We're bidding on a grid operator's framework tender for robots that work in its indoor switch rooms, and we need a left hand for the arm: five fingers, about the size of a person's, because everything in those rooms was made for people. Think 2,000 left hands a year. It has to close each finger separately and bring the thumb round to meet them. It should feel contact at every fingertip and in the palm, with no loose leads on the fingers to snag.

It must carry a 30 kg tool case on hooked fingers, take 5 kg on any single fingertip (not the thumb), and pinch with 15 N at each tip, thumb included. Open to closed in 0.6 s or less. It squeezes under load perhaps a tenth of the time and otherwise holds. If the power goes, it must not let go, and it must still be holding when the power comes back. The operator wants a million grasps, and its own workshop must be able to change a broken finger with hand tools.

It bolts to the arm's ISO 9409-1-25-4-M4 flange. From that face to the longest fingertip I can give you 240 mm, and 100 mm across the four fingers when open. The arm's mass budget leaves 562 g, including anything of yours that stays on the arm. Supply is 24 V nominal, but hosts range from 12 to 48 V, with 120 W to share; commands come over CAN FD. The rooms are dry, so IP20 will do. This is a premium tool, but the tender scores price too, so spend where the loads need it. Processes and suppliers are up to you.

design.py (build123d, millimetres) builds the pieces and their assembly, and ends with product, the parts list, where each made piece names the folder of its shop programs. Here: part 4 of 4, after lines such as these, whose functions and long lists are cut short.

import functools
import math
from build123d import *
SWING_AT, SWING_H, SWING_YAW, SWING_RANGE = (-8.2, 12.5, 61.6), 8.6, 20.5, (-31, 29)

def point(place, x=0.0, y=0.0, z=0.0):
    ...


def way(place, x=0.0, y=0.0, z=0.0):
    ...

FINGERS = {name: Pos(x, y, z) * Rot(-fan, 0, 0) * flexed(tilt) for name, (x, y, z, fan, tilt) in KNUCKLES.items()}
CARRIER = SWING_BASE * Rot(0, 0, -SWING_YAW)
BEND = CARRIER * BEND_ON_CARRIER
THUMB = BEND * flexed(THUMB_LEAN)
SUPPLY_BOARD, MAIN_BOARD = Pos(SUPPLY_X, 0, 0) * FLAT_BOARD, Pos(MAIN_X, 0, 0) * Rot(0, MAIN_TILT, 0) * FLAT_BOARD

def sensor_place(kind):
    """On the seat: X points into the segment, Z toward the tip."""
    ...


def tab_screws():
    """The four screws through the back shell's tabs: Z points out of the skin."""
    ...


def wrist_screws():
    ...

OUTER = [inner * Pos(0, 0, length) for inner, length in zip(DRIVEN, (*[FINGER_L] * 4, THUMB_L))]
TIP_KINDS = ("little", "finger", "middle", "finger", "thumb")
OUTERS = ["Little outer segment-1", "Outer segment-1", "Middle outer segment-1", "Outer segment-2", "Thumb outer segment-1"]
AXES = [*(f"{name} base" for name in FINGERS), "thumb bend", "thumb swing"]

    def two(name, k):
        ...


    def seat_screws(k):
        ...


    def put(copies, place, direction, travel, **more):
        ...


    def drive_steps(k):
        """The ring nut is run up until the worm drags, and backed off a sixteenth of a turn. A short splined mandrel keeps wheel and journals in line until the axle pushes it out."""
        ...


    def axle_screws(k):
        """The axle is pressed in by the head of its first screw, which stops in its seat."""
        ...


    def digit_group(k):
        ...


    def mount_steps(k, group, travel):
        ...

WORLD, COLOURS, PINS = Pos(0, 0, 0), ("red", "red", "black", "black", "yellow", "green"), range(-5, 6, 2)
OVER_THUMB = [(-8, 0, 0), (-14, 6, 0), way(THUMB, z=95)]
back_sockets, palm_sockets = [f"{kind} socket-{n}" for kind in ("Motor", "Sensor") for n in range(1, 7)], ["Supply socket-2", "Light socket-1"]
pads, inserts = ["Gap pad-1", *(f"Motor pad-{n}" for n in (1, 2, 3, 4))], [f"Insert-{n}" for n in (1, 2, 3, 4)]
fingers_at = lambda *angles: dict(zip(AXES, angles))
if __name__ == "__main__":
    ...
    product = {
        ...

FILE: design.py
        "order": [
            {"put": ["Frame-1"]},
            {"group": "swing module", "steps": drive_steps(5)}, *mount_steps(5, "swing module", 36),
            put("Thumb carrier-1", CARRIER, (-1, 0, 0), 25), *axle_screws(5),
            put(pads, WORLD, (1, 0, 0), 12),
            {"group": "supply", "steps": [{"put": ["Supply board-1"]}, put("Supply socket-1", WORLD, (1, 0, 0), 5)]}, put("@supply", WORLD, (1, 0, 0), 25), put(two("Board screw", 0), WORLD, (1, 0, 0), 10),
            *(step for k, name in enumerate(FINGERS) for step in (digit_group(k), *mount_steps(k, f"{name} module", 28))),
            {"group": "wrist", "steps": [{"put": ["Wrist collar-1"]}, put("Wrist socket-1", WORLD, (1, 0, 0), 16), put("Light board-1", WORLD, (0, 0, 1), 8), put("Light ring-1", WORLD, (0, 0, 1), 8)]},
            put("Grommet-1", WORLD, (0, 0, -1), 8), put("@wrist", WORLD, (0, 0, -1), 10), put([f"Neck screw-{n}" for n in (1, 2, 3, 4)], WORLD, (0, 0, -1), 28),
            put("Wrist flange-1", WORLD, (0, 0, -1), 12), *(put(f"Wrist screw-{k + 1}", place, (0, 0, 1), 10) for k, place in enumerate(wrist_screws())),
            {"group": "board", "steps": [{"put": ["Main board-1"]}, put(back_sockets, MAIN_BOARD, (0, 0, 1), 5), put(palm_sockets, MAIN_BOARD, (0, 0, -1), 5)]},
            put("@board", MAIN_BOARD, (0, 0, 1), 15), put([f"Board screw-{n}" for n in (3, 4, 5)], MAIN_BOARD, (0, 0, 1), 10),
            digit_group(4), {"put": ["@thumb module"], "path": [way(BEND, 1.1), way(BEND, z=50)]}, put(seat_screws(4), BEND, (-1, 0, 0), 12),
            {"group": "palm cover", "steps": [{"put": ["Palm shell-1"]}, put(inserts, WORLD, (1, 0, 0), 6), put("Palm sensor-1", WORLD, (-1, 0, 0), 10), put("Palm pad-1", WORLD, (-1, 0, 0), 26)]},
            {"put": ["@palm cover"], "path": OVER_THUMB}, put([f"Palm screw-{n}" for n in (1, 2, 3, 4)], WORLD, (1, 0, 0), 20), put("Bellows-1", THUMB, (0, 0, 1), 110),
            put("Back shell-1", WORLD, (1, 0, 0), 35), *(put(f"Shell screw-{k + 1}", place, (0, 0, 1), 8) for k, place in enumerate(tab_screws())),
        ],
        "show": [
            {"move": {**fingers_at(0, 0, 0, 0), "thumb swing": SWING_RANGE[0]}, "seconds": 0.6},
            {"move": fingers_at(80, 80, 69, 66), "seconds": 1.0},
            {"move": fingers_at(0, 0, 0, 0), "seconds": 0.8},
            {"move": {**fingers_at(0, 0, 0, 51), "thumb swing": -10, "thumb bend": 20}, "seconds": 1.0},
            {"move": {**fingers_at(0, 0, 0, 0), "thumb swing": SWING_RANGE[1], "thumb bend": 0}, "seconds": 0.8},
            {"move": {**fingers_at(60, 50, 30, 30), "thumb bend": 20}, "seconds": 1.0},
            {"move": {**fingers_at(0, 0, 0, 0), "thumb swing": 0, "thumb bend": 0}, "seconds": 0.8},
        ],
        "stands": False,
        "mounted": ["Wrist flange-1"],
        "part_of": "robot arm",
        "spec": {"grams": 562, "volts": 24, "watts": 120, "ip": 20, "mates": [["Wrist flange-1", "PCD 25"]],
                 "loads": [*({"joint": axis, "newton_metres": 3.8 if k < 4 else 2.2} for k, axis in enumerate(AXES)),
                           *({"on": OUTERS[k], "newtons": 49, "way": way(OUTER[k], 1), "at": point(OUTER[k] * sensor_place(TIP_KINDS[k]))} for k in range(4))]},
    }
